**Kick-off memo: mecanum wheel programmable robot car**

We sell coding kits online to parents and schools. They want a small car that a child of eight or older builds and programs at home, and that drives forwards, sideways, diagonally and on the spot. Plan for 20,000 kits a year.

**Use**
- Indoors, on table tops and smooth floors, at 0.4 m/s or more. It must climb a 10° ramp and keep 8 mm clear of the floor.
- It runs for 2 hours on a 3.7 V rechargeable supply, which charges from 5 V USB.
- It takes commands from an infrared remote (a separate project), by radio or from a stored program.
- From the front it should look like an animal, with two lights that the child can program. Leave at least three signal lines free for the child's own sensors.

**Limits**
- Ready to drive, no more than 185 mm long, 140 mm wide and 120 mm high, and under 500 g.

**It must fit**
- The first-version BBC micro:bit: 51.6 x 42 x 1.6 mm, with 40 edge contact positions at 1.27 mm. Its display must show from the front and its buttons must stay in reach.
- The construction pieces that our customers already own: 8 mm hole pitch, pieces 7.8 mm thick, 4.9 mm round holes with 6.2 x 0.8 mm counterbores, and cross holes 4.8 mm across with 1.8 mm slots. The child should be able to rebuild the car with them.

**Building and returns**
- The child builds it by hand, without tools or solder.
- Most returns in this range are broken pieces and dead electronics. The kit has to survive parcel handling, and the built car a fall from a 0.7 m table. A cell put in backwards or a wheel held still must do no damage.
- It has to pass EN 71-1.

Processes and suppliers are open.

**Design reasoning**

**What the brief asks of each wheel**

I size the drive for the full 500 g. On a 10° ramp the car needs 0.5 x 9.81 x sin 10° = 0.85 N. With 65 mm wheels that is 0.85 / 4 x 32.5 = 7 mN m a wheel, before losses in the rollers. A speed of 0.4 m/s asks for 118 rpm. Standing still, each wheel carries 1.2 N. The harder cases are a fall and a child's push when fitting a wheel.

**Layout: the motors are the pillars**

| Choice | Taken | Rejected, and why |
|---|---|---|
| Chassis | Beams and open frames on the 8 mm grid | One moulded tub: the child could not rebuild it |
| Drive | Short gear motor in line with each wheel | Right-angle toy gear motors, about 70 mm long with the shaft 11 mm from one end: two in a row, with their shafts at the outer ends, put the axles 118 mm apart, so the wheels alone take 183 of the 185 mm |
| Supply | One 18650 cell, 2.2 Ah | Three AAA cells of 0.8 Ah: 0.8 / 1.1 A = 0.7 h |
| Controller | Upright at the nose | Flat on the deck: its display would face up, and with the 77.7 mm cell holder the board would grow to about 120 mm |

Two 13-hole rails run under the four gear motors, and a row of three frames lies on top of them. Each housing is 23.8 mm high, which is three grid steps less the seams, so it pins to both and joins them. Two more frames form an upper deck for the driver board. The rails' undersides are 9.6 mm above the floor. All five frames come from one mould.

**Nine rollers that a straight-pull mould can hold**

The rollers lie at 45°, and like wheels sit on a diagonal. Nine fit round the rim. With twelve, neighbouring axes would close to about 10 mm, and the rollers are 11.2 mm thick. Each roller is a PP core with a TPE tread moulded round it, and turns on a 2 mm steel pin.

A one-piece wheel would have to be sprung or drilled to take the pins, so I split it. The pin pockets open along the wheel's axis and need no slides. The outer half pinches its nine pins by 0.06 mm, so they stand while the rollers are threaded on. The inner flange then closes the wheel with four screws.

**From 13,000 rpm to half a metre a second**

A flat-sided N20-size motor gives 1.3 mN m stalled. Four 3:1 stages make 81:1.

- Speed: 13,000 / 81 = 160 rpm free. At about 150 rpm under way the car does 0.51 m/s.
- Stalled torque: 1.3 x 81 x 0.66 for four meshes, less an eighth for driver, fuse and bearings, is 60 mN m.
- Continuous torque: a third of that, 20 mN m, against the 7 needed.

Three stages would leave about 7 mN m continuous, with nothing over for losses in the rollers.

The gears are module 0.5 with 8 and 24 teeth. The compound gears turn on two steel pins. The output shaft is 7 mm thick in a plain bore, and a 2.6 mm journal beyond its gear steadies it. Over the 13.1 mm from the inner end of the journal's bearing to the bore's outer end, half the play of both (0.08 + 0.06 mm) lets the wheel lean 0.6° either way.

**Joints for a child's thumb**

Friction pins snap through both pieces, and each leg gives 0.2 mm. I estimate 20 N to push one in. A cross axle carries each wheel. Its narrow crush ridges stand 0.1 mm over the hole, and with 0.04 mm of tolerance on each side the overlap stays between 0.02 and 0.18 mm. I estimate 12 to 46 N to fit or pull a wheel.

**Materials and processes at 20,000 a year**

Every plastic piece is injection moulded.

| Pieces | Material | What the process asks |
|---|---|---|
| Rails, beams, frames | ABS | Parted at half height; pockets keep walls even; the frame needs four slides |
| Friction, board and axle pins; eye connectors | Acetal, for its springy legs | Parted along the axis; slides core the bores |
| Nose panel, horns, fangs, bushes, lamp cups | ABS | Slides for holes that lie across the pull; the fang needs none |
| Lamp lenses | PC | Parted at the rim |
| Mast | TPU | Split tool for the ribs |
| Motor tub and lid | ABS | Parted at axle height, so motor and output gear drop in |
| Gears, wheel axles | Acetal | Gates kept off running faces |
| Wheel halves, two hands | ABS | Straight pull |
| Roller cores, treads | PP, TPE | Tread moulded over the core |
| Roller pins | C10C steel, nickel plated | Headed from wire |
| Gear pins | Stainless 304 | Headed, with a rolled knurl that bites the tub |
| Driver board | FR4, four layers | Etched, placed and reflowed; through-hole legs soldered after |

Bought: motors, cell and holder, controller and its edge socket, LEDs, leads, plugs, sockets, pin header, switch, receiver, buzzer, stop timer and 2.2 x 8 tapping screws.

**Electronics that forgive mistakes**

A guard keeps a reversed cell off the motor supply; the charger's path isn't shown guarded and must be. Each motor has a resettable fuse that holds 0.25 A and trips at 0.5 A, and a stalled motor draws 0.6 A. At 3.0 V that falls to 0.6 x 3.0 / 3.7 = 0.49 A and the fuse may not trip, so the drivers' current limit must be set to what a held motor bears. The power switch cuts the motor supply. The edge socket is soldered through the board at both ends, because the upright card levers on it. An eight-column header brings out the signals.

If a program hung, the motors would keep their last command until someone pressed the switch, and the car could drive off a table onto a child. So a timer chip on the driver board keeps both motor drivers awake for only 0.3 s after each pulse from the controller. Only the driving commands send pulses, and a longer drive repeats them every 0.1 s while it runs. A line stuck high or low gives none. When they stop, all four motors lose their current within 0.51 x 4.2 / 3.7 x 0.3 = 0.17 m on a full cell, and the car coasts to rest. The pulses come on P12, which the header doesn't carry, so the child loses no signal.

Motor leads have keyed plugs. They go over the board's rear edge and drop beside the frames, 4.5 mm inside the wheels' inner faces. Lamp leads run forward between the front motors and enter through a window in each cup, which lets their plugs pass.

**Who builds what**

The factory closes the gear motors and wheels, which need screws and small loose pieces. The child pins motors to rails, adds lamp beams and decks, then the nose and the board, then side beams, fenders and mast. The plugs go in, and wheels, cell and controller come last. A wheel pulls off by hand; to replace a motor, the child first unplugs its side and pulls it off the lower deck.

**Check against the brief**

| Target | Verdict |
|---|---|
| 185 x 140 x 120 mm | Met: 165 x 127 x 108, over lamps, wheels and the controller's USB socket |
| Under 500 g | Met: 410 g with cell |
| All directions | Met by the wheel pattern |
| 0.4 m/s | 0.51 calculated, but 0.51 x 3.0 / 3.7 = 0.41 on a low cell; to be tested, with a faster motor if it falls short |
| 10° ramp | 20 mN m against 7; grip to be tested |
| 8 mm floor clearance | Met under the chassis: 9.6; the wheels' own flanges clear 1.2 |
| 2 h | 2.2 Ah / 1.1 A = 2.0 h, with no margin for ageing: needs a cell of higher capacity; to be tested |
| 3.7 V, USB charging | Met: one 3.7 V cell, 5 V micro-USB socket |
| Infrared, radio, stored program | Met; radio is the controller's own |
| Animal face, two lights | Met: horns and fangs; lamps on P1 and P2 |
| Three free signals | Met: at least three of the header's eight, after lamps, buzzer, receiver and RGB LEDs |
| micro:bit, construction grid | Met: 51.6 mm card in a 51.9 mm slot, display and buttons to the front; 8 mm pitch, 4.9 mm holes, 7.8 mm pieces |
| No tools or solder | Met for tools and solder; push forces to be tested |
| Parcel, 0.7 m fall, EN 71-1 | To be tested |
| Reversed cell, held wheel | Open at the charger and on a low cell; to be tested once mended |
| 20,000 a year | Suits moulding; tooling not costed |

Weak spots:
- Charging at 0.25 A takes about 9 hours.
- There are no encoders, so programmed distances drift.
- Each side, a rail with two motors, goes onto four pins of the lower deck at once, 4 x 20 = 80 N, and has to be pressed on corner by corner. If children can't, the pins need lower lips.
- The wheel flanges clear the floor by only about 1.2 mm, so carpet will drag on them.
- After a program hangs, the car still drives for up to 0.17 m and then coasts, so it can fall from a table whose edge is nearer than that. This stays open: it needs an edge sensor that stops the drivers, or the buyer's answer on table use.

Before release, the stop has to be tested with programs made to hang, and the coasting measured on the level and down the ramp.

design.py (build123d, millimetres) builds the pieces and their assembly, and ends with product, the parts list, where each made piece names the folder of its shop programs. Its other words: bodies: what moves as one, the first standing still; joins: how the copies of a body hold; joints: a tree, each at 0 in the pose drawn; couples: gears, screws, belts and cables; rolls: how it runs on the floor; cables: drawn only; order: each copy with the way it comes from, and how far; show: about six seconds of the product at work; along: threaded on before the wire is fixed; yearly: how many are made in a year; spec: the ratings, loads, sizes and flows of such a product; drives: what moves each axis; tolerances: datums, sizes and fits that matter, by piece. Part 1 of 2:

FILE: design.py
"""Mecanum wheel teaching car with a micro:bit, pinned together from construction-system pieces.

The nose points to -x; the car's left side is -y.
"""

from functools import cache
from math import acos, atan2, cos, degrees, pi, radians, sin, sqrt, tan

from build123d import *


# Construction system: 8 mm grid, 4.9 pin holes, 4.8 cross axles
PITCH = 8.0
BEAM_W, BEAM_H = 7.4, 7.8
HOLE_D, CBORE_D, CBORE_H = 4.9, 6.2, 0.8
RING_D, POCKET_W, POCKET_H = 7.3, 5.2, 3.0  # 1 mm of wall round each pocket
LAND, FLARE = 2.2, 0.05  # a hole grips over twice LAND, and opens by FLARE a side toward its mouths
CROSS_D, CROSS_RIB = 4.8, 1.8
GRIP = 0.06  # interference of a friction fit, whose cores are fitted to 0.02
AXLE_PLAY, RIDGE_W, RIDGE_L = 0.06, 0.6, 2.4  # an axle slides freely but for a narrow ridge on each rib; the four hold 20 to 30 N
WHEEL_GRIP, WHEEL_RIDGE_W = 0.1, 0.25  # the wheel axle's ridges are taller and narrower: they grip in the widest hole and crush in the tightest
PIN_D, PIN_BORE, PIN_L = 4.8, 3.0, 7.9
COLLAR_D, COLLAR_H = 6.0, 0.85
LIP_RISE, LIP_L, LIP_RAMP, LIP_LAND = 0.25, 0.88, 0.3, 0.08  # an oval lip: each leg gives 0.2, and a thumb pushes the pin in and out with about 20 N
SLOT_W, SLOT_L = 1.2, 6.0
STANDOFF, BARB_RISE, BARB_LEAD, BARB_SLOT_W, BARB_ROOT = 1.6, 0.2, 1.2, 2.0, -0.6  # the board pin's upper half
BEND = degrees(atan2(4, 3))
DRAFT = 0.6
WALL = 1.2
HALF = BEAM_H / 2
SEAM = (PITCH - BEAM_H) / 2

# Chassis
AXLE_X, AXLE_Z = 44.0, 32.5
DECK_Z = 53.5
SUBDECK_Z = DECK_Z - PITCH
RAIL_Z = DECK_Z - 5 * PITCH
FRAME_X, FRAME_Y, FRAME_STEP = 2 * PITCH, 3 * PITCH, 5 * PITCH
FRONT_X = -FRAME_STEP - FRAME_X - PITCH / 2
RAIL_Y, RAIL_HOLES = PITCH, 13
LAMP_BEAM_HOLES = 5
LEG = 3 * PITCH
KNEE_X = PITCH
FENDER_X, FENDER_Z = KNEE_X + LEG * cos(radians(BEND)), DECK_Z + LEG * sin(radians(BEND))

# Nose and mast
PANEL_X = FRONT_X - PITCH / 2
PANEL_REACH, PANEL_DROP, PANEL_HALF, PANEL_ARC = 2 * PITCH, PITCH, 27.9, 23.7
SCOOP_HALF, SCOOP_FLANK, SCOOP_BLEND, SCOOP_SLOPE = 11.5, 45.0, 5.0, 35.0
HORN_Y, HORN_D, HORN_BEND, HORN_LEG, HORN_SPLAY = 2 * PITCH, 7.6, 8.0, 4.0, 45.0
FANG_ROWS = [(0, 7.2, 4.2), (5, 7.2, 4.0), (10, 6.4, 3.4), (15, 4.8, 2.5), (19, 3.0, 1.6), (20.5, 1.6, 1.0)]  # down, wide, thick
BUSH_WAIST, BUSH_FLANGE = 6.7, 1.2
LAMP_X, LAMP_Y = FRONT_X - 1.5 * PITCH, 2 * PITCH
LAMP_D, LAMP_L, LENS_RISE, TAB_W, TAB_L, TAB_TURN = 15.0, 9.6, 2.8, 3.4, 2.2, 40.0
LED_D, LED_H, LED_FLANGE, LED_Z, LED_PITCH, LED_LEG = 4.8, 4.8, 5.8, 6.0, 2.54, 2.5  # 5 mm straw-hat LED
WINDOW_R, WINDOW_L, WINDOW_W, WINDOW_TURN, LAMP_SLOT_L = 4.6, 2.9, 4.0, 45.0, 7.0  # a plug passes the window beside the other lead
MAST_X, MAST_FOOT = FRAME_STEP + FRAME_X + PITCH, 12.6
MAST_D, MAST_RIB_D, MAST_ROOT, MAST_RIBS, MAST_STEP = 6.8, 6.4, 4.2, 15, 1.6
MAST_CAP, MAST_TIP_D, MAST_TIP_L, MAST_RAKE = 3.4, 3.2, 10.0, 10.0
MAST_GRIP = 0.3  # the soft foot is stretched by its axle

# Wheel; z of a wheel piece is its axis, outward from the rollers' middle plane
WHEEL_R, WHEEL_HALF, WHEEL_Y = 32.5, 14.3, 49.0
ROLLERS, ROLLER_AT, ROLLER_TILT, ROLLER_PHASE = 9, 26.9, 45.0, 5.0
TREAD_L, CORE_L, CORE_D, CORE_CROWN, CORE_BORE = 27.0, 28.0, 6.0, 0.3, 2.2
TREAD_SEAM = 0.08
ROLLER_PIN_D, ROLLER_PIN_L, ROLLER_PIN_CHAMFER, END_PLAY, POCKET_PLAY, POCKET_LEAD = 2.0, 32.0, 0.2, 0.2, 0.1, 0.35
FLANGE_T, CUP_WALL, CUP_R, FLOOR_R, FLOOR_Z = 1.6, 1.5, 19.75, 12.5, -3.2
HUB_Z = FLOOR_Z - BEAM_H
HUB_BOSS_D, HUB_RIB, WHEEL_SCREW_R = 6.8, 1.0, 11.0
HUB_GATE_R, GATE_SLOT_W = 12.2, 2.6
LOBE = [(12, 27.2), (16.5, 28.2), (20, 30.6), (24.5, 31.3), (31, 30.6), (38, 29.2), (45, 27.9)]  # degrees from a roller's middle, radius
NOTCH_APEX, NOTCH_DEPTH, NOTCH_END = (16.0, 12.0), 2.8, 34.0
WEDGE_Z, RIM_R, RIM_DROP = 8.6, 27.6, 0.7  # the face falls away by RIM_DROP a millimetre outside RIM_R
WHEELS = {  # name: (x, side, hand, turned by)
    "front left": (-AXLE_X, -1, 1, 117),
    "front right": (-AXLE_X, 1, -1, 21),
    "rear right": (AXLE_X, 1, 1, 17),
    "rear left": (AXLE_X, -1, -1, -78),
}

# Gear motor
CASE_X, CASE_Y0, CASE_Y1, CASE_R = 15.9, 1.0, 33.1, 1.5
CASE_TOP, CASE_BOTTOM = SUBDECK_Z - PITCH / 2 - SEAM - AXLE_Z, RAIL_Z + PITCH / 2 + SEAM - AXLE_Z
TOP_HOLES = [(x, y) for x in (-12, 12) for y in (PITCH, 3 * PITCH)]
BOTTOM_HOLES = [(x, y) for x in (-4, 4) for y in (PITCH, 2 * PITCH)]
CASE_SCREWS, SCREW_SEAT = [(-12, 2 * PITCH), (12, 2 * PITCH)], 2.4
CAN_D, CAN_FLATS, CAN_L, CAN_FACE, CAN_BOSS, SHAFT_D = 12.0, 10.0, 15.0, 19.0, 4.0, 1.0  # N20 motor
MODULE, PINION_TEETH, WHEEL_TEETH, SHIFT, BACKLASH = 0.5, 8, 24, 0.25, 0.06
PINION_TIP, WHEEL_TIP, TIP_CLEARANCE, ROOT_FILLET = 2.55, 6.3, 0.2, 0.15
CENTRES = MODULE * (PINION_TEETH + WHEEL_TEETH) / 2
PIN_CENTRES, GEAR_PIN_ANGLES = CENTRES - 0.08, (60, 120)  # all three shafts stand closer than CENTRES, since the load parts two gears by their play
STAGE = WHEEL_TEETH // PINION_TEETH
GEAR_Y, GEAR_WHEEL_W, GEAR_L, GEAR_PLAY = 20.45, 1.6, 5.6, 0.1
GEAR_YS = [GEAR_Y + step for step in (0, 2.15, GEAR_L + GEAR_PLAY)]  # with all end play taken up, no gear reaches a neighbour's track
GEAR_HUB_R, GEAR_RIM_R, THRUST_H, GATE_SINK = 2.2, 4.5, 0.15, 0.65  # gears bear endwise on raised hubs, never on their teeth or gates
MOTOR_PINION_Y, MOTOR_PINION_W, SHAFT_GRIP = GEAR_Y + THRUST_H, GEAR_WHEEL_W, 0.05  # the rotor's end play keeps it clear of the bulkhead and the second gear
GEAR_PIN_D, GEAR_PIN_L, GEAR_PIN_POINT, GEAR_SEAT_D, KNURL_D, KNURL_L = 1.5, 14.5, 0.35, 1.52, 1.6, 1.1
CRADLE_GAP = 0.2  # the tub holds each loose gear this near its place until the pin is in
OUTPUT_Y, OUTPUT_W, OUTPUT_D, OUTPUT_PLAY, OUTPUT_COLLAR_R = 28.65, 3.0, 7.0, 0.16, 4.2
JOURNAL_Y, JOURNAL_D, JOURNAL_PLAY, JOURNAL_WALL = 25.3, 2.6, 0.12, 1.4  # the output's inner bearing, between the second and the third gear's wheels
OUTPUT_END, BEARING_D, BEARING_END = WHEEL_Y + HUB_Z - 0.05, 10.0, WHEEL_Y + HUB_Z - 0.3
SCREW_D, SCREW_L, SCREW_PILOT, SCREW_CLEAR, SCREW_HEAD = 2.2, 8.0, 1.7, 2.4, 4.2

# Driver board; its origin is on its underside, above the car's middle
BOARD_X0, BOARD_X1, BOARD_HALF, BOARD_T, BOARD_R = -67.0, 20.0, 28.0, 1.6, 4.0
BOARD_Z = DECK_Z + PITCH / 2 + STANDOFF
BOARD_TOP = BOARD_Z + BOARD_T
BOARD_HOLES = [(x, y) for x in (-FRAME_STEP - FRAME_X, FRAME_X) for y in (-FRAME_Y, FRAME_Y)]
CLIP_PADS, CLIP_HOLE = [(-47 + 12 * k, -23.8) for k in range(5)], 3.6
RGB_LEDS = [(-42 + 12 * k, -17.6) for k in range(4)]
MOTOR_SOCKETS = {"front left": (2.6, -14.0), "rear left": (8.4, -14.0), "front right": (2.6, 14.0), "rear right": (8.4, 14.0)}
AUX_SOCKET_AT, SWITCH_AT, RECEIVER_AT = (-49.5, -16.5), (8.2, -22.6), (15.8, -15.0)
SWITCH_H, SWITCH_COVER_T, TACT_W, TACT_H, TACT_PLATE, TACT_POSTS = 4.4, 0.8, 6.0, 3.2, 0.2, 4.4
HEADER_AT, HEADER_PITCH, HEADER_COLUMNS = (-38.5, 16.0), 2.54, 8
BUZZER_AT, USB_AT, STOP_TIMER_AT = (-11.0, 21.5), (17.6, 15.5), (-22.0, 16.0)
CARD_X, CARD_Z, CARD_W, CARD_H, CARD_T = -62.0, BOARD_TOP + 4.6, 51.6, 42.0, 1.6  # BBC micro:bit
CARD_RINGS, CARD_RING_Z, CARD_BUTTON_Y, CARD_MIDDLE, MATRIX_STEP = (-21.3, -11.3, 0, 11.3, 21.3), 7.6, 19.7, 20.6, 4.0
SOCKET_W, SOCKET_L, SOCKET_H, CONTACTS, CONTACT_PITCH = 6.4, 55.6, 10.2, 40, 1.27
REAR_ROW_X, LOCK_X, LOCK_Y, LOCK_T = 1.4, 2.0, 26.6, 0.4  # the socket's second row of legs and its two board locks
HOLDER_X, HOLDER_L, HOLDER_W, HOLDER_H, HOLDER_END, HOLDER_PINS = -19.6, 77.7, 20.9, 21.3, 3.0, 72.9  # MPD BH-18650-PC
HOLDER_HOLES, HOLDER_HOLE_D, HOLDER_PIN_HOLE = [(HOLDER_X + x, 0) for x in (-27.6, 28.0)], 3.2, 1.6
HOLDER_STEPS = [(0, 7.6), (11.8, 7.6), (14.6, 11.4), (24.4, 11.4), (28.2, 15.6), (35.8, 15.6)]  # from the middle, height
CELL_D, CELL_L, CELL_Z = 18.4, 65.0, 11.0  # 18650
WIRE_D, WIRE_STEP, WIRE_BEND = 1.0, 1.1, 3.6

BASE = (Align.CENTER, Align.CENTER, Align.MIN)
TOP = (Align.CENTER, Align.CENTER, Align.MAX)
FLIP = Rot(180, 0, 0)
ALONG_X, ALONG_Y = Rot(0, 90, 0), Rot(-90, 0, 0)
SIDES = (-1, 1)


def polar(angle, radius):
    return radius * cos(radians(angle)), radius * sin(radians(angle))


def outward(side):
    return Rot(-90 * side, 0, 0)


# ---------------------------------------------------------------- features of the construction system


@cache
def cross(more=0.0):
    """The section of a cross hole, or with more below zero, of the axle that grips in it."""
    with BuildSketch() as section:
        Rectangle(PITCH, CROSS_RIB + more)
        Rectangle(CROSS_RIB + more, PITCH)
        fillet(section.vertices().sort_by_distance((0, 0, 0))[:4], 0.3)
        Circle((CROSS_D + more) / 2, mode=Mode.INTERSECT)
    return section.sketch


@cache
def pin_hole(ends=SIDES):
    """The room of a pin hole through a beam, counterbored at those ends. Two core pins meet in its middle."""
    r, bore, shoulder = HOLE_D / 2, CBORE_D / 2, HALF - CBORE_H
    counterbored = [(r, LAND), (r + FLARE, shoulder), (bore - FLARE, shoulder), (bore + FLARE, HALF + CBORE_H), (0, HALF + CBORE_H)]
    plain = [(r, LAND), (r + FLARE, PITCH / 2), (0, PITCH / 2)]
    upper, lower = (counterbored if end in ends else plain for end in (1, -1))
    with BuildPart() as hole:
        with BuildSketch(Plane.XZ):
            Polygon(*[(x, -z) for x, z in lower[::-1]], *upper, align=None)
        revolve(axis=Axis.Z)
    return hole.part


@cache
def side_hole():
    """A pin hole that one side core forms from +z."""
    with BuildPart() as hole:
        Cylinder(HOLE_D / 2, PITCH)
        with Locations((0, 0, HALF)):
            Cone(CBORE_D / 2 - 1.5 * FLARE, CBORE_D / 2 - FLARE / 2, 2 * CBORE_H)
    return hole.part


@cache
def cross_hole():
    """The room of a cross hole through a beam."""
    with BuildPart() as hole:
        loft([Pos(0, 0, z) * cross(more) for z, more in ((-PITCH / 2, 2 * FLARE), (-LAND, 0), (LAND, 0), (PITCH / 2, 2 * FLARE))], ruled=True)
    return hole.part


def pin_slot(tip, length, width=SLOT_W):
    with BuildPart() as slot:
        with BuildSketch(Plane.YZ):
            with Locations((0, tip)):
                SlotOverall(2 * length, width, rotation=90)
        extrude(amount=PITCH, both=True)
    return slot.part


def pin_shank(collar, tip, foot, rise, lead_out, ribs_to):
    """Collar, hollow shank with two ribs, and an oval lip: the shank's own circle, set out along y, the way that the legs give."""
    r, crest = PIN_D / 2, foot + LIP_RAMP
    rows = [(foot, 0, r), (crest, rise, r), (crest + LIP_LAND, rise, r), *[(z, 0, r) for z in lead_out], (tip, 0, r - 0.1)]
    with BuildPart() as lip:
        for z, out, radius in rows:
            with BuildSketch(Plane.XY.offset(z)):
                with Locations((0, out)):
                    Circle(radius)
        loft(ruled=True)
        split(bisect_by=Plane.ZX.offset(SLOT_W / 4))
    with BuildPart() as shank:
        with PolarLocations(0, 2):
            add(lip.part)
        Cylinder(r, foot, align=BASE)
        Cylinder(COLLAR_D / 2, collar, align=BASE)
        with BuildSketch(Plane.XY.offset(collar)):
            Circle((HOLE_D + GRIP) / 2)
            Rectangle(2.0, PITCH, mode=Mode.INTERSECT)
        extrude(amount=ribs_to - collar)
        Cylinder(PIN_BORE / 2, tip, align=BASE, mode=Mode.SUBTRACT)
    return shank.part


@cache
def pin_end(start=0.0, slot=SLOT_L):
    """Half a friction pin along z; its slotted lip snaps into the far counterbore."""
    tip = start + PIN_L
    with BuildPart() as end:
        add(pin_shank(COLLAR_H, tip, tip - LIP_L, LIP_RISE, (), tip - 2.0))
        add(pin_slot(tip, slot), mode=Mode.SUBTRACT)
    return end.part


@cache
def axle_end(length=PIN_L, grip=GRIP, ridge=RIDGE_W):
    """A cross axle from z = 0, with a lead-in at its tip and a ramped crush ridge on each rib."""
    r, crest, middle = (CROSS_D - AXLE_PLAY) / 2, (CROSS_D + grip) / 2, PITCH / 2
    with BuildPart() as ridges:
        with BuildSketch(Plane.XZ):
            Polygon((r - 0.1, middle - RIDGE_L / 2 - 0.8), (crest, middle - RIDGE_L / 2), (crest, middle + RIDGE_L / 2), (r - 0.1, middle + RIDGE_L / 2 + 0.8), align=None)
        revolve(axis=Axis.Z)
        with BuildSketch():
            Rectangle(PITCH, ridge)
            Rectangle(ridge, PITCH)
        extrude(amount=length, mode=Mode.INTERSECT)
    with BuildPart() as end:
        extrude(cross(-AXLE_PLAY), length)
        with BuildSketch(Plane.XZ):
            Polygon((r - 0.5, length), (r + 0.5, length - 1), (r + 0.5, length), align=None)
        revolve(axis=Axis.Z, mode=Mode.SUBTRACT)
        add(ridges.part)
    return end.part


@cache
def waist(less=0.0):
    """The pocket between two neighbouring holes that lie along x."""
    with BuildSketch() as pocket:
        Rectangle(PITCH / 2, POCKET_W - 2 * less)
        with Locations((-PITCH / 2, 0), (PITCH / 2, 0)):
            Circle(RING_D / 2 + less, mode=Mode.SUBTRACT)
        fillet(pocket.vertices(), 0.2 - less)
    return pocket.sketch


@cache
def waist_pockets():
    with BuildPart() as pockets:
        for s in SIDES:
            loft([Pos(0, 0, s * HALF) * waist(), Pos(0, 0, s * (HALF - POCKET_H)) * waist(FLARE)], ruled=True)
    return pockets.part


def straight_beam(holes):
    with BuildPart() as beam:
        with BuildSketch():
            SlotCenterToCenter((holes - 1) * PITCH, BEAM_W)
        extrude(amount=HALF, both=True, taper=DRAFT)
        with GridLocations(PITCH, 0, holes, 1):
            add(pin_hole(), mode=Mode.SUBTRACT)
        with GridLocations(PITCH, 0, holes - 1, 1):
            add(waist_pockets(), mode=Mode.SUBTRACT)
    return beam.part


# ---------------------------------------------------------------- beams and pins


def make_rail():
    return straight_beam(RAIL_HOLES)


def make_lamp_beam():
    return straight_beam(LAMP_BEAM_HOLES)


def make_bent_beam():
    """Four by four holes, the knee at the origin; each leg ends in a slit cross hole."""
    legs = (180, BEND)
    with BuildPart() as slit:
        with BuildSketch():
            Rectangle(2.2, 1.1)
        extrude(amount=PITCH / 2, both=True, taper=-DRAFT)
    with BuildPart() as beam:
        with BuildSketch():
            for angle in legs:
                with Locations(polar(angle, LEG / 2)):
                    SlotCenterToCenter(LEG, BEAM_W, rotation=angle)
        extrude(amount=HALF, both=True, taper=DRAFT)
        add(pin_hole(), mode=Mode.SUBTRACT)
        for angle in legs:
            with Locations(Rot(0, 0, angle)):
                with Locations((PITCH, 0), (2 * PITCH, 0)):
                    add(pin_hole(), mode=Mode.SUBTRACT)
                with Locations(*[((k + 0.5) * PITCH, 0) for k in range(3)]):
                    add(waist_pockets(), mode=Mode.SUBTRACT)
                with Locations((LEG, 0)):
                    add(cross_hole(), mode=Mode.SUBTRACT)
                with Locations((LEG - 3, 0)):
                    add(slit.part, mode=Mode.SUBTRACT)
    return beam.part


FRAME_UPRIGHT_HOLES = [(x, y) for x in (-FRAME_X, FRAME_X) for y in (-FRAME_Y, -PITCH, PITCH, FRAME_Y)]
FRAME_SIDE_HOLES = [Rot(0, 0, turn) * Pos(reach, k * step) for turn, reach, step in
                    ((0, FRAME_X, 2 * PITCH), (90, FRAME_Y, PITCH), (180, FRAME_X, 2 * PITCH), (270, FRAME_Y, PITCH)) for k in (-1, 0, 1)]


def make_frame():
    """Open frame, five by seven holes. A flute in the window takes the lip of each side pin"""
    with BuildPart() as frame:
        with BuildSketch():
            RectangleRounded(2 * FRAME_X + BEAM_H, 2 * FRAME_Y + BEAM_H, HALF)
            Rectangle(2 * FRAME_X - BEAM_H, 2 * FRAME_Y - BEAM_H, mode=Mode.SUBTRACT)
            with Locations(*[hole * Pos(-HALF, 0) for hole in FRAME_SIDE_HOLES]):
                Rectangle(2 * CBORE_H, CBORE_D, mode=Mode.SUBTRACT)
        extrude(amount=HALF, both=True, taper=DRAFT)
        with Locations(*FRAME_UPRIGHT_HOLES):
            add(pin_hole(), mode=Mode.SUBTRACT)
        with Locations(*[hole * ALONG_X for hole in FRAME_SIDE_HOLES]):
            add(side_hole(), mode=Mode.SUBTRACT)
        for s in SIDES:
            for k in (-1.5, -0.5, 0.5, 1.5):
                extrude(Plane.XZ.offset(s * (FRAME_Y + HALF)) * Pos(k * PITCH, 0) * waist(2 * FLARE), POCKET_H if abs(k) < 1 else WALL, dir=(0, s, 0), mode=Mode.SUBTRACT)
    return frame.part


def make_friction_pin():
    with BuildPart() as pin:
        with Locations(Pos(), FLIP):
            add(pin_end())
    return pin.part


def make_board_pin():
    """Snaps into the deck. A barb over the tall collar holds the board; its legs are slit through the collar, so wide that their tips never meet"""
    foot = STANDOFF + BOARD_T
    with BuildPart() as pin:
        add(pin_shank(STANDOFF, PIN_L + STANDOFF - COLLAR_H, foot, BARB_RISE, (foot + LIP_RAMP + BARB_LEAD, PIN_L + 0.3), foot - 0.1))
        with Locations(FLIP):
            add(pin_end())
        add(pin_slot(2 * PITCH, 2 * PITCH - BARB_ROOT, BARB_SLOT_W), mode=Mode.SUBTRACT)
    return pin.part


def axle_pin(longer):
    """Pin toward +z, cross axle toward -z."""
    with BuildPart() as pin:
        add(pin_end(longer))
        with Locations(FLIP):
            add(axle_end())
        Cylinder(PIN_BORE / 2, COLLAR_H, align=BASE)
    return pin.part


def make_axle_pin():
    return axle_pin(0.0)


def make_long_axle_pin():
    return axle_pin(PITCH)


def make_wheel_axle():
    with BuildPart() as axle:
        with Locations(Pos(), FLIP):
            add(axle_end(grip=WHEEL_GRIP, ridge=WHEEL_RIDGE_W))
    return axle.part


def make_bush():
    with BuildPart() as bush:
        Cylinder(BUSH_WAIST / 2, BEAM_H)
        with Locations(*[(0, 0, s * (HALF - BUSH_FLANGE / 2)) for s in SIDES]):
            Cylinder(BEAM_W / 2, BUSH_FLANGE)
        fillet(bush.edges().filter_by(GeomType.CIRCLE).filter_by(lambda e: abs(e.center().Z) > HALF - 0.01), 0.3)
        extrude(cross(), PITCH, both=True, mode=Mode.SUBTRACT)
        Box(PITCH, 1.0, BEAM_H - 2 * BUSH_FLANGE, mode=Mode.SUBTRACT)
    return bush.part


def make_eye_connector():
    """An eye along x on a friction pin that points down."""
    with BuildPart() as holder:
        with BuildSketch(Plane.YZ):
            with Locations((0, PITCH / 2)):
                Circle(BEAM_W / 2)
        extrude(amount=HALF, both=True, taper=DRAFT)
        Cylinder(COLLAR_D / 2, PITCH / 2, align=BASE)
        with Locations(FLIP):
            add(pin_end())
        with Locations(Pos(0, 0, PITCH / 2) * ALONG_X):
            add(pin_hole(), mode=Mode.SUBTRACT)
    return holder.part


# ---------------------------------------------------------------- nose and mast


def panel_profile(inset):
    """Side view of the nose panel in x and z: one arc over the rear and the front barrel."""
    r, centre = BEAM_W / 2 - inset, (0, BEAM_W / 2 - PANEL_ARC)
    with BuildSketch() as profile:
        with Locations(centre):
            Circle(PANEL_ARC - inset)
        lean = degrees(atan2(-PANEL_DROP - centre[1], -PANEL_REACH))
        far = polar(lean, PANEL_ARC + 1)
        Polygon((0, 5), (-25, 5), (far[0], far[1] + centre[1]), (-PANEL_REACH, -PANEL_DROP), (-PANEL_REACH + r + 0.15, -PANEL_DROP),
                (-PANEL_REACH + r + 1.6, -r), (0, -r), align=None, mode=Mode.INTERSECT)
        Circle(r)
        with Locations((-PANEL_REACH, -PANEL_DROP)):
            Circle(HALF - 0.05 - inset)
    return profile.sketch


def scoop(inset):
    """The flat brow between the horns, which blends into its sloping sides."""
    brow = Plane((-PANEL_REACH - BEAM_W / 2, 0, -PANEL_DROP + 0.6), x_dir=(0, 1, 0), z_dir=(cos(radians(SCOOP_SLOPE)), 0, sin(radians(SCOOP_SLOPE))))
    with BuildPart() as cut:
        with BuildSketch(brow) as trough:
            wide, flare = SCOOP_HALF + inset * tan(radians(SCOOP_FLANK / 2)), 5 / tan(radians(SCOOP_FLANK))
            Polygon((-wide, -inset), (wide, -inset), (wide + flare, 5 - inset), (-wide - flare, 5 - inset), align=None)
            fillet(trough.vertices().group_by(Axis.Y)[0], SCOOP_BLEND + inset)
        extrude(amount=3 * PITCH, both=True)
    return cut.part


@cache
def panel_form():
    """The nose panel before it is hollowed. Its origin is the middle of the rear barrel."""
    with BuildPart() as form:
        extrude(Plane.XZ.offset(-PANEL_HALF) * panel_profile(0), 2 * PANEL_HALF)
        with BuildSketch(Plane.XY.offset(-PANEL_DROP)):  # the square lip between the horns
            with Locations((-PANEL_REACH, 0)):
                RectangleRounded(BEAM_H, 2 * HORN_Y + BEAM_W, 2.0)
        extrude(amount=HALF, both=True, taper=DRAFT)
        add(scoop(0), mode=Mode.SUBTRACT)
    return form.part


def lip_window(side):
    """Takes the lip of the fang's pin, and opens downward."""
    with BuildPart() as window:
        with BuildSketch(Plane.XY.offset(3 - PANEL_DROP)):
            with Locations((-PANEL_REACH - 1, side * (PANEL_HALF - BEAM_H + 0.23))):
                Rectangle(CBORE_D + 2, 1.05)
        extrude(amount=-PITCH, taper=-DRAFT)
    return window.part


def make_nose_panel():
    r, front, end = BEAM_W / 2, (-PANEL_REACH, -PANEL_DROP), PANEL_HALF - BEAM_H
    horns = [(-PANEL_REACH, s * HORN_Y, -PANEL_DROP) for s in SIDES]
    with BuildPart() as room:  # under the skin, between the two end blocks
        with BuildSketch(Plane.XY.offset(-2 * PITCH)):
            x0, x1, x2, y0 = -PANEL_REACH - r + WALL - 0.2, -PANEL_REACH + r + WALL + 0.2, -2.85, HORN_Y - r - WALL - 0.2
            Polygon((x0, -y0), (x1, -y0), (x1, -end), (x2, -end), (x2, end), (x1, end), (x1, y0), (x0, y0), align=None)
        extrude(amount=3 * PITCH, taper=DRAFT)
        with BuildSketch(Plane.XZ):
            with Locations((0, r - PANEL_ARC)):
                Circle(PANEL_ARC - WALL)
        extrude(amount=PANEL_HALF, both=True, mode=Mode.INTERSECT)
        add(scoop(WALL), mode=Mode.SUBTRACT)
    with BuildSketch() as pockets:  # in each end face, between the barrels and one rib
        add(panel_profile(1.0))
        with Locations((0, 0), front):
            Circle(r + 0.25, mode=Mode.SUBTRACT)
        with Locations((-PANEL_REACH + r - 0.3, 0)):
            Rectangle(1.0, 3 * PITCH, mode=Mode.SUBTRACT)
    with BuildPart() as panel:
        add(panel_form())
        add(room.part, mode=Mode.SUBTRACT)
        for s in SIDES:
            for face in pockets.faces().sort_by(SortBy.AREA)[-2:]:
                side = Plane.XZ.offset(s * PANEL_HALF) * face
                extrude(side, POCKET_H if face.area < 15 else BEAM_H - 2 * WALL, dir=(0, s, 0), taper=0 if face.area < 15 else DRAFT, mode=Mode.SUBTRACT)
            with Locations(Pos(0, s * PANEL_HALF, 0) * ALONG_Y):
                Cylinder(HOLE_D / 2, 2 * (BEAM_H - 1.0), mode=Mode.SUBTRACT)
                Cylinder(CBORE_D / 2 - 0.2, 2 * CBORE_H, mode=Mode.SUBTRACT)
            with Locations(Pos(front[0], s * (PANEL_HALF - HALF), front[1]) * outward(s)):
                add(side_hole(), mode=Mode.SUBTRACT)
            add(lip_window(s), mode=Mode.SUBTRACT)
        with Locations(*horns):
            add(pin_hole(), mode=Mode.SUBTRACT)
            with Locations((0, 0, HALF)):
                Cone(HORN_D / 2 + 0.1, HORN_D / 2 + 0.2, PITCH, align=BASE, mode=Mode.SUBTRACT)
        with Locations(*[Pos(0, s * 2 * PITCH, 0) * ALONG_X for s in SIDES]):  # toward the frame
            add(side_hole(), mode=Mode.SUBTRACT)
        with Locations(*[(0, k * 0.6 * PITCH, 2.2) for k in range(-2, 3)]):
            Cone(1.95, 1.8, PITCH, align=TOP, mode=Mode.SUBTRACT)
    return panel.part


HORN_REACH = HORN_BEND + HORN_LEG
HORN_ENDS = (Plane((0, 0, SEAM)), Plane((HORN_REACH - SEAM, 0, HORN_REACH), x_dir=(0, 0, 1), z_dir=(-1, 0, 0)))


def make_horn():
    """An elbow with a cross hole in each end: it rises along z and turns toward +x."""
    with BuildPart() as horn:
        with BuildLine(Plane.XZ) as path:
            Line((0, SEAM), (0, HORN_LEG))
            RadiusArc((0, HORN_LEG), (HORN_BEND, HORN_REACH), HORN_BEND)
            Line((HORN_BEND, HORN_REACH), (HORN_REACH - SEAM, HORN_REACH))
        with BuildSketch(HORN_ENDS[0]):
            Circle(HORN_D / 2)
        sweep(path=path.line)
        for end in HORN_ENDS:
            extrude(end * Rot(0, 0, 45) * cross(), PIN_L, mode=Mode.SUBTRACT)
            with Locations(end):
                Cylinder(2.7, CBORE_H, align=BASE, mode=Mode.SUBTRACT)
                with Locations((1.0 if end.z_dir.Z else -1.0, 0)):
                    Cylinder(0.8, 9.4, align=BASE, mode=Mode.SUBTRACT)
    return horn.part


def make_fang():
    """A hub along z, and a blade toward +x that is flat on the side of the panel."""
    with BuildPart() as fang:
        for down, wide, thick in FANG_ROWS:
            with BuildSketch(Plane.YZ.offset(down)):
                with BuildLine():
                    Spline((-wide / 2, 0), (0, thick), (wide / 2, 0), tangents=((0.12, 1), (0.12, -1)))
                    Line((wide / 2, 0), (-wide / 2, 0))
                make_face()
        loft()
        with BuildSketch():
            Circle(BEAM_W / 2)
        extrude(amount=BEAM_H, taper=DRAFT)
        with Locations((0, 0, HALF)):
            add(cross_hole(), mode=Mode.SUBTRACT)
        with Locations((0, 0, BEAM_H)):
            Cylinder(2.7, 0.4, align=TOP, mode=Mode.SUBTRACT)
    return fang.part


LENS_TABS = (0, 90, 180, 270)


def lead_window():
    """Through the lamp cup's floor, beside its pin: a finished lead goes through with its plug on."""
    with BuildPart() as window:
        with BuildSketch(Plane.XY.offset(-1)):
            with PolarLocations(WINDOW_R, 1, start_angle=WINDOW_TURN):
                RectangleRounded(WINDOW_L, WINDOW_W, 0.5)
        extrude(amount=LAMP_L)
    return window.part


def make_lamp_cup():
    """Opens toward +z. The LED stands on a collar that is open toward the window, with room for its sleeved joints"""
    r, floor, seat, room = LAMP_D / 2, SEAM + WALL, (LED_FLANGE - GRIP) / 2, LED_FLANGE / 2 - 0.5
    with BuildPart() as cup:
        with BuildSketch(Plane.XZ) as section:
            Polygon((0, SEAM), (r, SEAM), (r, LAMP_L), (r - WALL + 0.1, LAMP_L), (r - WALL, floor), (seat + 1, floor), (seat + 0.9, LED_Z + 1.4),
                    (seat + 0.2, LED_Z + 1.4), (seat, LED_Z + 1.1), (seat, LED_Z), (room, LED_Z), (room - FLARE, floor), (0, floor), align=None)
            fillet(section.vertices().sort_by_distance((r, SEAM))[0], 2.4)
            fillet(section.vertices().sort_by_distance((r - WALL, floor))[0], 1.0)
        revolve(axis=Axis.Z)
        Cylinder(COLLAR_D / 2, SEAM, align=BASE)
        with Locations(FLIP):
            add(pin_end(slot=LAMP_SLOT_L))  # longer legs, since ABS bears less strain than acetal
        add(lead_window(), mode=Mode.SUBTRACT)
        with BuildSketch(Plane.XY.offset(floor)):
            Rectangle(WINDOW_R, WINDOW_W + 0.1, rotation=WINDOW_TURN, align=(Align.MIN, Align.CENTER))
        extrude(amount=LED_Z + 1.5 - floor, taper=-DRAFT, mode=Mode.SUBTRACT)
        with Locations(*[Rot(0, 0, a) * Pos(r, 0, LAMP_L) for a in LENS_TABS]):
            Box(4.4, TAB_W - GRIP, TAB_L, align=TOP, mode=Mode.SUBTRACT)
    return cup.part


def make_lamp_lens():
    """A dome on z = 0 with a short spigot and four tabs that sit in the cup's notches."""
    r, seat = LAMP_D / 2, LAMP_D / 2 - WALL + 0.1
    with BuildPart() as lens:
        with BuildSketch(Plane.XZ):
            with BuildLine():
                Polyline((0, LENS_RISE), (0, LENS_RISE - WALL))
                TangentArc((0, LENS_RISE - WALL), (seat - 1.1, 0.2), tangent=(1, 0))
                Polyline((seat - 1.1, 0.2), (seat - 1.1, -TAB_L + 0.1), (seat + 0.02, -TAB_L + 0.1), (seat + 0.02, 0), (r, 0), (r, 0.4))
                TangentArc((0, LENS_RISE), (r, 0.4), tangent=(1, 0))
            make_face()
        revolve(axis=Axis.Z)
        with BuildSketch():
            with Locations(*[Rot(0, 0, a) * Pos(r, 0) for a in LENS_TABS]):
                Rectangle(2 * WALL + 0.8, TAB_W)
            Circle(r, mode=Mode.INTERSECT)
        extrude(amount=-TAB_L + 0.1)
        with BuildSketch():  # a ring round the LED's dome holds it square
            Circle(LED_D / 2 + 1.2)
            Circle(LED_D / 2 + 0.1, mode=Mode.SUBTRACT)
        extrude(amount=1.5, both=True)
    return lens.part


def make_mast():
    """A soft ribbed hose that leans forward from its foot, with a plain tip. It is solid inside"""
    top = MAST_RIBS * MAST_STEP + 0.6
    ribs = [p for k in range(MAST_RIBS) for p in ((MAST_ROOT / 2, k * MAST_STEP + 0.6), (MAST_RIB_D / 2, k * MAST_STEP + 1.0),
                                                  (MAST_RIB_D / 2, k * MAST_STEP + 1.5), (MAST_ROOT / 2, k * MAST_STEP + 1.9))]
    with BuildPart() as hose:
        with BuildSketch(Plane.XZ):
            Polygon((0, -0.5), (MAST_ROOT / 2, -0.5), *ribs, (MAST_ROOT / 2, top), (MAST_D / 2, top + 0.3), (MAST_D / 2, top + MAST_CAP),
                    (MAST_TIP_D / 2, top + MAST_CAP), (MAST_TIP_D / 2, top + MAST_CAP + MAST_TIP_L - 0.3),
                    (MAST_TIP_D / 2 - 0.3, top + MAST_CAP + MAST_TIP_L), (0, top + MAST_CAP + MAST_TIP_L), align=None)
        revolve(axis=Axis.Z)
    with BuildPart() as mast:
        with Locations((0, 0, SEAM)):
            Cylinder(MAST_D / 2, MAST_FOOT - SEAM, align=BASE)
        with Locations(Pos(0, 0, MAST_FOOT) * Rot(0, -MAST_RAKE, 0)):
            add(hose.part)
        extrude(cross(-MAST_GRIP), PITCH, mode=Mode.SUBTRACT)
        Cylinder(0.8, MAST_FOOT - WALL, align=BASE, mode=Mode.SUBTRACT)
    return mast.part


# ---------------------------------------------------------------- wheel


def roller_radius(along):
    """The barrel whose envelope is the wheel's circle."""
    leans = [(sin(radians(a / 4)) * sin(radians(ROLLER_TILT)), cos(radians(a / 4))) for a in range(140)]
    return min((WHEEL_R - ROLLER_AT * c - abs(along) * k) / sqrt(1 - k * k) for k, c in leans)


def roller_places(hand):
    return [Rot(0, 0, k * 360 / ROLLERS - hand * ROLLER_PHASE) * Pos(ROLLER_AT, 0, 0) * Rot(-hand * ROLLER_TILT, 0, 0) for k in range(ROLLERS)]


def make_roller_core():
    with BuildPart() as core:
        with BuildSketch(Plane.XZ):
            Polygon((CORE_BORE / 2, -CORE_L / 2), (CORE_D / 2, -CORE_L / 2), (CORE_D / 2 + CORE_CROWN, 0), (CORE_D / 2, CORE_L / 2), (CORE_BORE / 2, CORE_L / 2), align=None)
        revolve(axis=Axis.Z)
    return core.part


def make_roller_tread():
    end, bore = (roller_radius(TREAD_L / 2), TREAD_L / 2), CORE_D / 2 + CORE_CROWN * (1 - TREAD_L / CORE_L)
    with BuildPart() as tread:
        with BuildSketch(Plane.XZ):
            with BuildLine():
                ThreePointArc((end[0], -end[1]), (WHEEL_R - ROLLER_AT, 0), end)
                Polyline(end, (bore, end[1]), (CORE_D / 2 + CORE_CROWN, 0), (bore, -end[1]), (end[0], -end[1]))
            make_face()
            with Locations((WHEEL_R - ROLLER_AT, 0)):  # the mould's seam round the middle
                RegularPolygon(TREAD_SEAM, 4, mode=Mode.SUBTRACT)
        revolve(axis=Axis.Z)
    return tread.part


def make_roller_pin():
    with BuildPart() as pin:
        Cylinder(ROLLER_PIN_D / 2, ROLLER_PIN_L)
        chamfer(pin.edges().filter_by(GeomType.CIRCLE), ROLLER_PIN_CHAMFER)
    return pin.part


@cache
def flange_outline():
    with BuildSketch() as outline:
        with BuildLine():
            Spline(*[polar(k * 360 / ROLLERS + a, r) for k in range(ROLLERS) for a, r in LOBE], periodic=True)
        make_face()
    return outline.sketch


@cache
def flange_notch():
    """The V that each lobe shows on the wheel's face: one wall is square to the roller, the other follows the next roller."""
    x, y = NOTCH_APEX
    with BuildPart() as notch:
        with BuildSketch(Plane.YZ.offset(NOTCH_END)):
            Polygon((y - 0.6, WHEEL_HALF + 0.6), (y + NOTCH_DEPTH + 0.6, WHEEL_HALF - NOTCH_DEPTH - 0.6), (y + 30, WHEEL_HALF + 0.6), align=None)
        loft([*notch.pending_faces, Vertex(x - 3.2, y - 0.6, WHEEL_HALF + 0.6)], ruled=True)
        with Locations(Rot(0, 0, 51) * Pos(0, 20, 0)):
            Box(100, 40, 100, mode=Mode.SUBTRACT)
    return notch.part


@cache
def flange_face():
    """All that lies under the wheel's face, whose rim is bevelled."""
    with BuildPart() as under:
        with BuildSketch(Plane.XZ):
            Polygon((0, 0), (NOTCH_END, 0), (NOTCH_END, WHEEL_HALF - RIM_DROP * (NOTCH_END - RIM_R)), (RIM_R - 1, WHEEL_HALF + RIM_DROP), (0, WHEEL_HALF + RIM_DROP), align=None)
        revolve(axis=Axis.Z)
    return under.part


@cache
def pin_pocket(width):
    """The end of a roller's pin, drawn out along the wheel's axis, with a lead-in from the wedge's face."""
    place, deep, face = Pos(ROLLER_AT, 0, 0) * Rot(-ROLLER_TILT, 0, 0), ROLLER_PIN_L / 2 + 0.1, CORE_L / 2 + END_PLAY
    with BuildPart() as pocket:
        with Locations(place):
            Cylinder(width / 2, deep, align=BASE)
        reach = deep / sqrt(2)
        with BuildSketch(Plane.YZ.offset(ROLLER_AT)):
            Polygon((0, 0), (reach, 0), (reach, reach), align=None)
        extrude(amount=width / 2, both=True)
        extrude(pocket.faces().filter_by(GeomType.PLANE).sort_by(Axis((0, 0, 0), (0, 1, 1)))[-1], WEDGE_Z, dir=(0, 0, -1))
        with BuildSketch(Plane(place * Pos(0, 0, face - 0.05))):
            Rectangle(width + 2 * POCKET_LEAD + 0.1, PITCH / 2, align=(Align.CENTER, Align.MIN))
        extrude(amount=POCKET_LEAD + 0.1, taper=45)
    return pocket.part


@cache
def flange():
    """The scalloped ring of a left-hand wheel, with a wedge for each roller."""
    face, under = (CORE_L / 2 + END_PLAY) * sqrt(2), WHEEL_HALF - FLANGE_T
    with BuildPart() as wedge:
        for x, low, flat, foot in ((CUP_R - 3, under - 0.2, 12.6, 14.0), (ROLLER_AT - 2.6, WEDGE_Z, 14.4, 22.0), (NOTCH_END, WEDGE_Z, 14.4, 22.0)):
            with BuildSketch(Plane.YZ.offset(x)):
                Polygon((face - under - 0.3, under + 0.3), (face - low, low), (flat, low), (foot, under + 0.3), align=None)
        loft(ruled=True)
    with BuildPart() as blank:
        loft([Pos(0, 0, WEDGE_Z - 1) * scale(flange_outline(), 0.995, about=(0, 0, 0)), Pos(0, 0, WHEEL_HALF) * flange_outline()], ruled=True)
    with BuildPart() as ring:
        with Locations((0, 0, under)):
            Cylinder(WHEEL_R, FLANGE_T, align=BASE)
        with PolarLocations(0, ROLLERS):
            add(wedge.part)
        add(blank.part, mode=Mode.INTERSECT)
        add(flange_face(), mode=Mode.INTERSECT)
        with PolarLocations(0, ROLLERS):
            add(flange_notch(), mode=Mode.SUBTRACT)
        Cylinder(CUP_R + 0.3, 2 * WHEEL_R, mode=Mode.SUBTRACT)
    return ring.part


WHEEL_SCREWS = [polar(45 + 90 * k, WHEEL_SCREW_R) for k in range(4)]
DRUM_R, KEY_W = FLOOR_R + CUP_WALL, 2.0


@cache
def hub_pockets(less):
    with BuildSketch() as pockets:
        Circle(FLOOR_R - 1.6 - less)
        Circle(HUB_BOSS_D / 2 + less, mode=Mode.SUBTRACT)
        with PolarLocations(PITCH, 4):
            Circle(HUB_BOSS_D / 2 + less, mode=Mode.SUBTRACT)
            Rectangle(PITCH + 4, HUB_RIB + 2 * less, mode=Mode.SUBTRACT)
        with PolarLocations(12.8, 4, start_angle=45):
            Circle(4.3 + less, mode=Mode.SUBTRACT)
    return pockets.sketch


@cache
def make_outer_half_left():
    with BuildPart() as half:
        with BuildSketch(Plane.XZ):
            Polygon((0, HUB_Z), (DRUM_R - 0.15, HUB_Z), (DRUM_R, FLOOR_Z - 0.4), (CUP_R + CUP_WALL - 0.3, WHEEL_HALF - FLANGE_T + 0.4), (CUP_R + 0.6, WHEEL_HALF),
                    (CUP_R, WHEEL_HALF), (FLOOR_R, FLOOR_Z), (0, FLOOR_Z), align=None)
        revolve(axis=Axis.Z)
        with Locations(Rot(0, 0, -ROLLER_PHASE)):
            add(flange())
            with PolarLocations(0, ROLLERS):  # these pockets pinch the pins, which then stand by themselves
                add(pin_pocket(ROLLER_PIN_D - GRIP), mode=Mode.SUBTRACT)
        with Locations((0, 0, FLOOR_Z - HALF)):
            add(cross_hole(), mode=Mode.SUBTRACT)
            with PolarLocations(PITCH, 4):
                add(pin_hole(()), mode=Mode.SUBTRACT)
        for z, way in ((FLOOR_Z, -1), (HUB_Z, 1)):
            for mouth, bottom in zip(*[hub_pockets(less).faces().sort_by(lambda f: atan2(f.center().Y, f.center().X)) for less in (0, FLARE)]):
                loft([Pos(0, 0, z) * mouth, Pos(0, 0, z + way * POCKET_H) * bottom], ruled=True, mode=Mode.SUBTRACT)
        with Locations(*[(x, y, HUB_Z) for x, y in WHEEL_SCREWS]):
            Cone(SCREW_PILOT / 2 + FLARE, SCREW_PILOT / 2 - FLARE, SCREW_L - CUP_WALL + 0.5, align=BASE, mode=Mode.SUBTRACT)
        with Locations((DRUM_R, 0, HUB_Z)):  # keyway that clocks the inner flange
            Box(2.6, KEY_W + 0.2, 1.4, align=BASE, mode=Mode.SUBTRACT)
    return half.part


@cache
def make_inner_flange_left():
    """Lies as it does in the wheel. A rim on its floor pilots the outer half's drum."""
    seat = HUB_Z - CUP_WALL
    with BuildPart() as half:
        with BuildSketch(Plane.XZ):
            Polygon((BEARING_D / 2 + 1, seat), (DRUM_R + 2.4, seat), (CUP_R, -WHEEL_HALF), (CUP_R + 0.6, -WHEEL_HALF), (CUP_R + 0.6, -WHEEL_HALF + FLANGE_T),
                    (DRUM_R + 2.8, HUB_Z), (DRUM_R + 1.2, HUB_Z), (DRUM_R + 1.1, HUB_Z + 1.2), (DRUM_R, HUB_Z + 1.2), (DRUM_R - 0.05, HUB_Z), (BEARING_D / 2 + 1, HUB_Z), align=None)
        revolve(axis=Axis.Z)
        with Locations(Rot(0, 0, -ROLLER_PHASE) * FLIP):
            add(flange())
            with PolarLocations(0, ROLLERS):
                add(pin_pocket(ROLLER_PIN_D + POCKET_PLAY), mode=Mode.SUBTRACT)
        with Locations((DRUM_R - 0.3, 0, HUB_Z)):
            Box(1.6, KEY_W, 1.2, align=BASE)
        with Locations((0, 0, HUB_Z)):
            with PolarLocations(PITCH, 4):
                Cylinder(CBORE_D / 2, PITCH, mode=Mode.SUBTRACT)
            with Locations(*WHEEL_SCREWS):
                Cylinder(SCREW_CLEAR / 2, PITCH, mode=Mode.SUBTRACT)
        with BuildSketch(Plane.XY.offset(HUB_Z)):  # clears the stub of the outer half's gate
            SlotCenterPoint((0, PITCH + 2), (0, HUB_GATE_R), GATE_SLOT_W)
        extrude(amount=-CUP_WALL, mode=Mode.SUBTRACT)
    return half.part


def other_hand(shape):
    with BuildPart() as half:
        add(shape)
        mirror(about=Plane.XZ, mode=Mode.REPLACE)
    return half.part


def make_outer_half_right():
    return other_hand(make_outer_half_left())


def make_inner_flange_right():
    return other_hand(make_inner_flange_left())


# ---------------------------------------------------------------- gear motor


@cache
def gear_outline(teeth, shift, tip, root):
    """Involute teeth of 20 degrees with filleted roots, one of them on +x."""
    pitch, pressure = MODULE * teeth / 2, radians(20)
    base = pitch * cos(pressure)
    involute = lambda a: tan(a) - a
    thick = MODULE * (pi / 2 + 2 * shift * tan(pressure)) - BACKLASH
    half = lambda r: degrees(thick / (2 * pitch) + involute(pressure) - involute(acos(min(base / r, 1))))
    radii = (base, (base + tip) / 2, tip)
    with BuildSketch() as outline:
        with BuildLine():
            for k in range(teeth):
                at, step = k * 360 / teeth, 360 / teeth
                for s in SIDES:
                    Line(polar(at + s * half(base), root), polar(at + s * half(base), base))
                    ThreePointArc(*[polar(at + s * half(r), r) for r in radii])
                ThreePointArc(polar(at - half(tip), tip), polar(at, tip), polar(at + half(tip), tip))
                ThreePointArc(polar(at + half(base), root), polar(at + step / 2, root), polar(at + step - half(base), root))
        make_face()
        fillet(outline.vertices().filter_by(lambda v: Vector(v).length < root + 0.01), ROOT_FILLET)
    return outline.sketch


def pinion_teeth():
    return gear_outline(PINION_TEETH, SHIFT, PINION_TIP, CENTRES - WHEEL_TIP - TIP_CLEARANCE)


def wheel_teeth():
    return gear_outline(WHEEL_TEETH, -SHIFT, WHEEL_TIP, CENTRES - PINION_TIP - TIP_CLEARANCE)


def make_motor_pinion():
    with BuildPart() as pinion:
        extrude(pinion_teeth(), MOTOR_PINION_W)
        Cylinder((SHAFT_D - SHAFT_GRIP) / 2, PITCH, mode=Mode.SUBTRACT)
        Cone(SHAFT_D / 2 + 0.1, SHAFT_D / 2 - 0.1, 0.2, align=BASE, mode=Mode.SUBTRACT)
    return pinion.part


def make_compound_gear():
    """Its back is on z = 0; the gate lies in the recess between hub and rim."""
    bore = (GEAR_PIN_D + GEAR_PLAY) / 2
    with BuildPart() as gear:
        extrude(Pos(0, 0, THRUST_H) * wheel_teeth(), GEAR_WHEEL_W)
        extrude(Pos(0, 0, THRUST_H) * pinion_teeth(), GEAR_L - THRUST_H)
        Cylinder(GEAR_HUB_R, THRUST_H, align=BASE)
        with BuildSketch(Plane.XZ):
            Polygon((GEAR_HUB_R - 0.2, 0), (GEAR_RIM_R + 0.2, 0), (GEAR_RIM_R, GATE_SINK), (GEAR_HUB_R + 0.05, GATE_SINK), align=None)
            Polygon((0, 0), (bore + 0.2, 0), (bore, 0.2), (bore, GEAR_L - 0.2), (bore + 0.2, GEAR_L), (0, GEAR_L), align=None)
        revolve(axis=Axis.Z, mode=Mode.SUBTRACT)
    return gear.part


JOURNAL_L = OUTPUT_Y - JOURNAL_Y + JOURNAL_WALL / 2 + 0.2


def make_output_gear():
    """The teeth stand on z = 0 between two thrust collars; the shaft runs toward +z and the inner journal toward -z."""
    length, r, journal = OUTPUT_END - OUTPUT_Y, OUTPUT_D / 2, JOURNAL_D / 2
    with BuildPart() as gear:
        with BuildSketch(Plane.XZ) as section:
            Polygon((0, -JOURNAL_L), (journal - 0.15, -JOURNAL_L), (journal, 0.15 - JOURNAL_L), (journal, -THRUST_H), (OUTPUT_COLLAR_R, -THRUST_H),
                    (OUTPUT_COLLAR_R, OUTPUT_W + THRUST_H), (r, OUTPUT_W + THRUST_H), (r, length - 0.3), (r - 0.3, length), (0, length), align=None)
            fillet(section.vertices().sort_by_distance((journal, -THRUST_H))[0], 0.25)
        revolve(axis=Axis.Z)
        extrude(wheel_teeth(), OUTPUT_W)
        extrude(Pos(0, 0, length) * cross(), -PIN_L, mode=Mode.SUBTRACT)
    return gear.part


GEAR_PINS = [polar(a, PIN_CENTRES) for a in GEAR_PIN_ANGLES]  # x, and depth under the wheel's axis
BULKHEAD_Y, SADDLE_Y = CAN_FACE + 0.1 + WALL / 2, 1.5 * PITCH
WEB_X = JOURNAL_D / 2 + 0.9

LEAD_Y = CAN_FACE - CAN_L - 0.7
CAN_STOP = 2.4  # the square rib behind the can


@cache
def can_section(more=0.0):
    with BuildSketch() as section:
        Circle(CAN_D / 2 + more)
        Rectangle(2 * CAN_D, CAN_FLATS + 2 * more, mode=Mode.INTERSECT)
    return section.sketch


@cache
def shell(height):
    """What tub and lid share, from the seam at z = 0 to that height: walls, bulkhead, saddle, half a bearing, and notches that pinch the leads."""
    way, deep = (1 if height > 0 else -1), abs(height) - WALL
    inside = (CASE_Y0 + WALL, BULKHEAD_Y - WALL / 2), (BULKHEAD_Y + WALL / 2, CASE_Y1 - WALL)
    with BuildPart() as half:
        with BuildSketch():
            with Locations((0, (CASE_Y0 + CASE_Y1) / 2)):
                RectangleRounded(2 * CASE_X, CASE_Y1 - CASE_Y0, CASE_R)
        extrude(amount=height, taper=DRAFT)
        with BuildSketch():
            for y0, y1 in inside:
                with Locations((0, (y0 + y1) / 2)):
                    RectangleRounded(2 * (CASE_X - WALL), y1 - y0, 0.5)
        extrude(amount=way * deep, taper=DRAFT, mode=Mode.SUBTRACT)
        with BuildSketch(Plane.XY.offset(way * (deep + 0.2))):
            with Locations((0, SADDLE_Y)):
                Rectangle(CAN_D + 2.8, 1.4)
            with Locations((0, CASE_Y0 + 1.8)):
                Rectangle(CAN_STOP, CAN_STOP)
        extrude(amount=-way * (deep - 1.3), taper=DRAFT)
        with BuildSketch(Plane.XZ.offset(-CASE_Y1 + WALL / 2)):
            Circle(BEARING_D / 2)
            with Locations((0, way * BEARING_D / 2)):
                Rectangle(BEARING_D, BEARING_D, mode=Mode.INTERSECT)
        extrude(amount=CASE_Y1 - WALL / 2 - BEARING_END)
        extrude(Plane.XZ.offset(-SADDLE_Y) * can_section(0.03), 1, both=True, mode=Mode.SUBTRACT)
        with Locations(Pos(0, BULKHEAD_Y, 0) * ALONG_Y):
            Cylinder(CAN_BOSS / 2 + 0.03, 2 * WALL, mode=Mode.SUBTRACT)
        with Locations(Pos(0, CASE_Y1 - WALL - 0.2, 0) * ALONG_Y):
            Cylinder((OUTPUT_D + OUTPUT_PLAY) / 2, PITCH, align=BASE, mode=Mode.SUBTRACT)
        with Locations(*[(s * CASE_X, LEAD_Y, 0) for s in SIDES]):
            Box(2 * WALL + 0.6, WIRE_D - 0.1, 2 * WIRE_STEP, mode=Mode.SUBTRACT)
    return half.part


def cradles():
    """Shallow troughs under the compound gears' wheels, and a saddle under each pinion."""
    floor, depth = CASE_BOTTOM + WALL - 0.2, GEAR_PINS[0][1]
    with BuildPart() as troughs:
        with BuildSketch(Plane.XZ.offset(-BULKHEAD_Y)):
            with Locations(*[(x, floor) for x, _ in GEAR_PINS]):
                Rectangle(5.6, -floor - depth - WHEEL_TIP + 0.25, align=(Align.CENTER, Align.MIN))
            with Locations(*[(x, -depth) for x, _ in GEAR_PINS]):
                Circle(WHEEL_TIP + CRADLE_GAP, mode=Mode.SUBTRACT)
        extrude(amount=BULKHEAD_Y - CASE_Y1 + WALL / 2)
    with BuildPart() as saddles:
        with BuildSketch(Plane.XY.offset(floor)):
            with Locations((0, JOURNAL_Y)):
                Rectangle(2 * GEAR_PINS[0][0] + 3.4, JOURNAL_WALL)
            with Locations((GEAR_PINS[0][0], CASE_Y1 - WALL)):
                Rectangle(3.4, 2.0)
        extrude(amount=-floor - depth - PINION_TIP + 0.1, taper=DRAFT)
        with Locations(*[Pos(x, JOURNAL_Y, -depth) * ALONG_Y for x, _ in GEAR_PINS]):
            Cylinder(PINION_TIP + CRADLE_GAP, 2 * PITCH, mode=Mode.SUBTRACT)
        add(troughs.part)
    return saddles.part


def make_motor_tub():
    floor, block = CASE_BOTTOM + WALL, BEAM_H - CBORE_H
    with BuildPart() as tub:
        add(shell(CASE_BOTTOM))
        with BuildSketch(Plane.XY.offset(floor - 0.2)):
            with Locations((0, 1.5 * PITCH)):
                RectangleRounded(PITCH + BEAM_W, PITCH + BEAM_W, 2.5)
            with Locations((0, CAN_FACE - CAN_L)):  # the block runs into the rib behind the can
                Rectangle(CAN_STOP, CAN_STOP)
        extrude(amount=block - WALL + 0.2, taper=DRAFT)
        with BuildSketch(Plane.XY.offset(floor - 0.2)):  # screw bosses, tied to the end walls
            for x, y in CASE_SCREWS:
                with Locations((x, y)):
                    Circle(2.25)
                with Locations((x * 1.2, y)):
                    Rectangle(1.8, 1.4)
        extrude(amount=-floor + 0.2, taper=DRAFT)
        add(cradles())
        with BuildSketch(Plane.XY.offset(floor - 0.2)):  # ledges that keep the middle gear in its layer
            for y0, y1 in ((BULKHEAD_Y, GEAR_YS[1] - GEAR_PLAY / 2), (GEAR_YS[1] + GEAR_L + GEAR_PLAY / 2, CASE_Y1 - WALL / 2)):
                with Locations((GEAR_PINS[1][0] - 1.7, (y0 + y1) / 2)):
                    Rectangle(1.4, y1 - y0)
        extrude(amount=-floor - GEAR_PINS[1][1] + 1.2, taper=DRAFT)
        with BuildSketch(Plane.XY.offset(floor - 0.2)):  # a post between the pinions, the lower half of the inner bearing
            with Locations((0, JOURNAL_Y)):
                Rectangle(JOURNAL_D - 0.1, JOURNAL_WALL)
        extrude(amount=-floor + 0.2 - 1.0, taper=DRAFT)
        with Locations(Pos(0, JOURNAL_Y, 0) * ALONG_Y):
            Cylinder((JOURNAL_D + JOURNAL_PLAY) / 2, 2 * JOURNAL_WALL, mode=Mode.SUBTRACT)
        with Locations(*CASE_SCREWS):
            Cylinder(1.7, 1.0, align=BASE)
            with Locations((0, 0, 1.0)):
                Cone(SCREW_PILOT / 2 - FLARE, SCREW_PILOT / 2 + FLARE, 1.0 + SCREW_L - SCREW_SEAT + 0.5, align=TOP, mode=Mode.SUBTRACT)
        with Locations(*[(x, y, CASE_BOTTOM + HALF) for x, y in BOTTOM_HOLES]):
            add(pin_hole((-1,)), mode=Mode.SUBTRACT)
        with Locations((0, 1.5 * PITCH, CASE_BOTTOM)):
            Cone(1.8, 1.7, block - WALL, align=BASE, mode=Mode.SUBTRACT)
        with Locations(*[Pos(x, CASE_Y1, -depth) * ALONG_Y for x, depth in GEAR_PINS]):
            Cylinder(GEAR_SEAT_D / 2, CASE_Y1 - BULKHEAD_Y + WALL / 2 + 0.1, align=TOP, mode=Mode.SUBTRACT)
    return tub.part


def make_motor_lid():
    ceiling, block = CASE_TOP - WALL, BEAM_H - CBORE_H
    with BuildPart() as lid:
        add(shell(CASE_TOP))
        with BuildSketch(Plane.XY.offset(ceiling + 0.2)):
            with Locations(*[(x - x / 120, y) for x, y in CASE_SCREWS]):
                RectangleRounded(7.0, 2 * PITCH + BEAM_W, 1.5)
        extrude(amount=WALL - block - 0.2, taper=DRAFT)
        with BuildSketch(Plane.XY.offset(ceiling + 0.2)):  # a wall from block to block, the upper half of the inner bearing
            with Locations((0, JOURNAL_Y)):
                Rectangle(2 * CASE_SCREWS[1][0] - 6, JOURNAL_WALL)
        extrude(amount=WALL - block - 0.1, taper=DRAFT)
        with BuildSketch(Plane.XY.offset(ceiling + 0.2)):  # its fork reaches down on both sides of the journal
            with Locations((0, JOURNAL_Y)):
                Rectangle(2 * WEB_X + WALL + 1, JOURNAL_WALL)
        extrude(amount=-ceiling - 1.4, taper=DRAFT)
        with BuildSketch(Plane.XZ.offset(-JOURNAL_Y)):
            Circle((JOURNAL_D + JOURNAL_PLAY) / 2)
            Polygon((-(JOURNAL_D + JOURNAL_PLAY) / 2, 0), (-JOURNAL_D / 2 - 0.15, -2), (JOURNAL_D / 2 + 0.15, -2), ((JOURNAL_D + JOURNAL_PLAY) / 2, 0), align=None)
        extrude(amount=JOURNAL_WALL, both=True, mode=Mode.SUBTRACT)
        for start, foot in ((BULKHEAD_Y, PINION_TIP + 0.1), (MOTOR_PINION_Y + MOTOR_PINION_W + 0.4, 0.2)):
            with BuildSketch(Plane.XY.offset(ceiling + 0.2)):  # two webs lead the push of fitting a wheel from the gear's collar into the bulkhead
                with Locations(*[(s * WEB_X, start) for s in SIDES]):
                    Rectangle(WALL, OUTPUT_Y - THRUST_H - GEAR_PLAY / 2 - start, align=(Align.CENTER, Align.MIN))
            extrude(amount=foot - ceiling - 0.2, taper=DRAFT)
        with BuildSketch(Plane.YZ):  # a gusset over the bearing, which carries the car
            Polygon((CASE_Y1 - 0.4, BEARING_D / 2 - 0.5), (CASE_Y1 + 3.2, BEARING_D / 2 - 0.5), (CASE_Y1 + 3.2, BEARING_D / 2), (CASE_Y1 - 0.4, ceiling + 0.3), align=None)
        extrude(amount=0.7, both=True)
        with Locations(*CASE_SCREWS):
            Cylinder(2.75, SCREW_SEAT, align=BASE)
            Cylinder(1.75, 1.1, align=BASE, mode=Mode.SUBTRACT)
            Cylinder(SCREW_CLEAR / 2, PITCH, mode=Mode.SUBTRACT)
            with Locations((0, 0, SCREW_SEAT)):
                Cone(SCREW_HEAD / 2 + 0.15, SCREW_HEAD / 2 + 0.25, CASE_TOP - SCREW_SEAT, align=BASE, mode=Mode.SUBTRACT)
        with Locations(*[(x, y, CASE_TOP - HALF) for x, y in TOP_HOLES]):
            add(pin_hole((1,)), mode=Mode.SUBTRACT)
    return lid.part
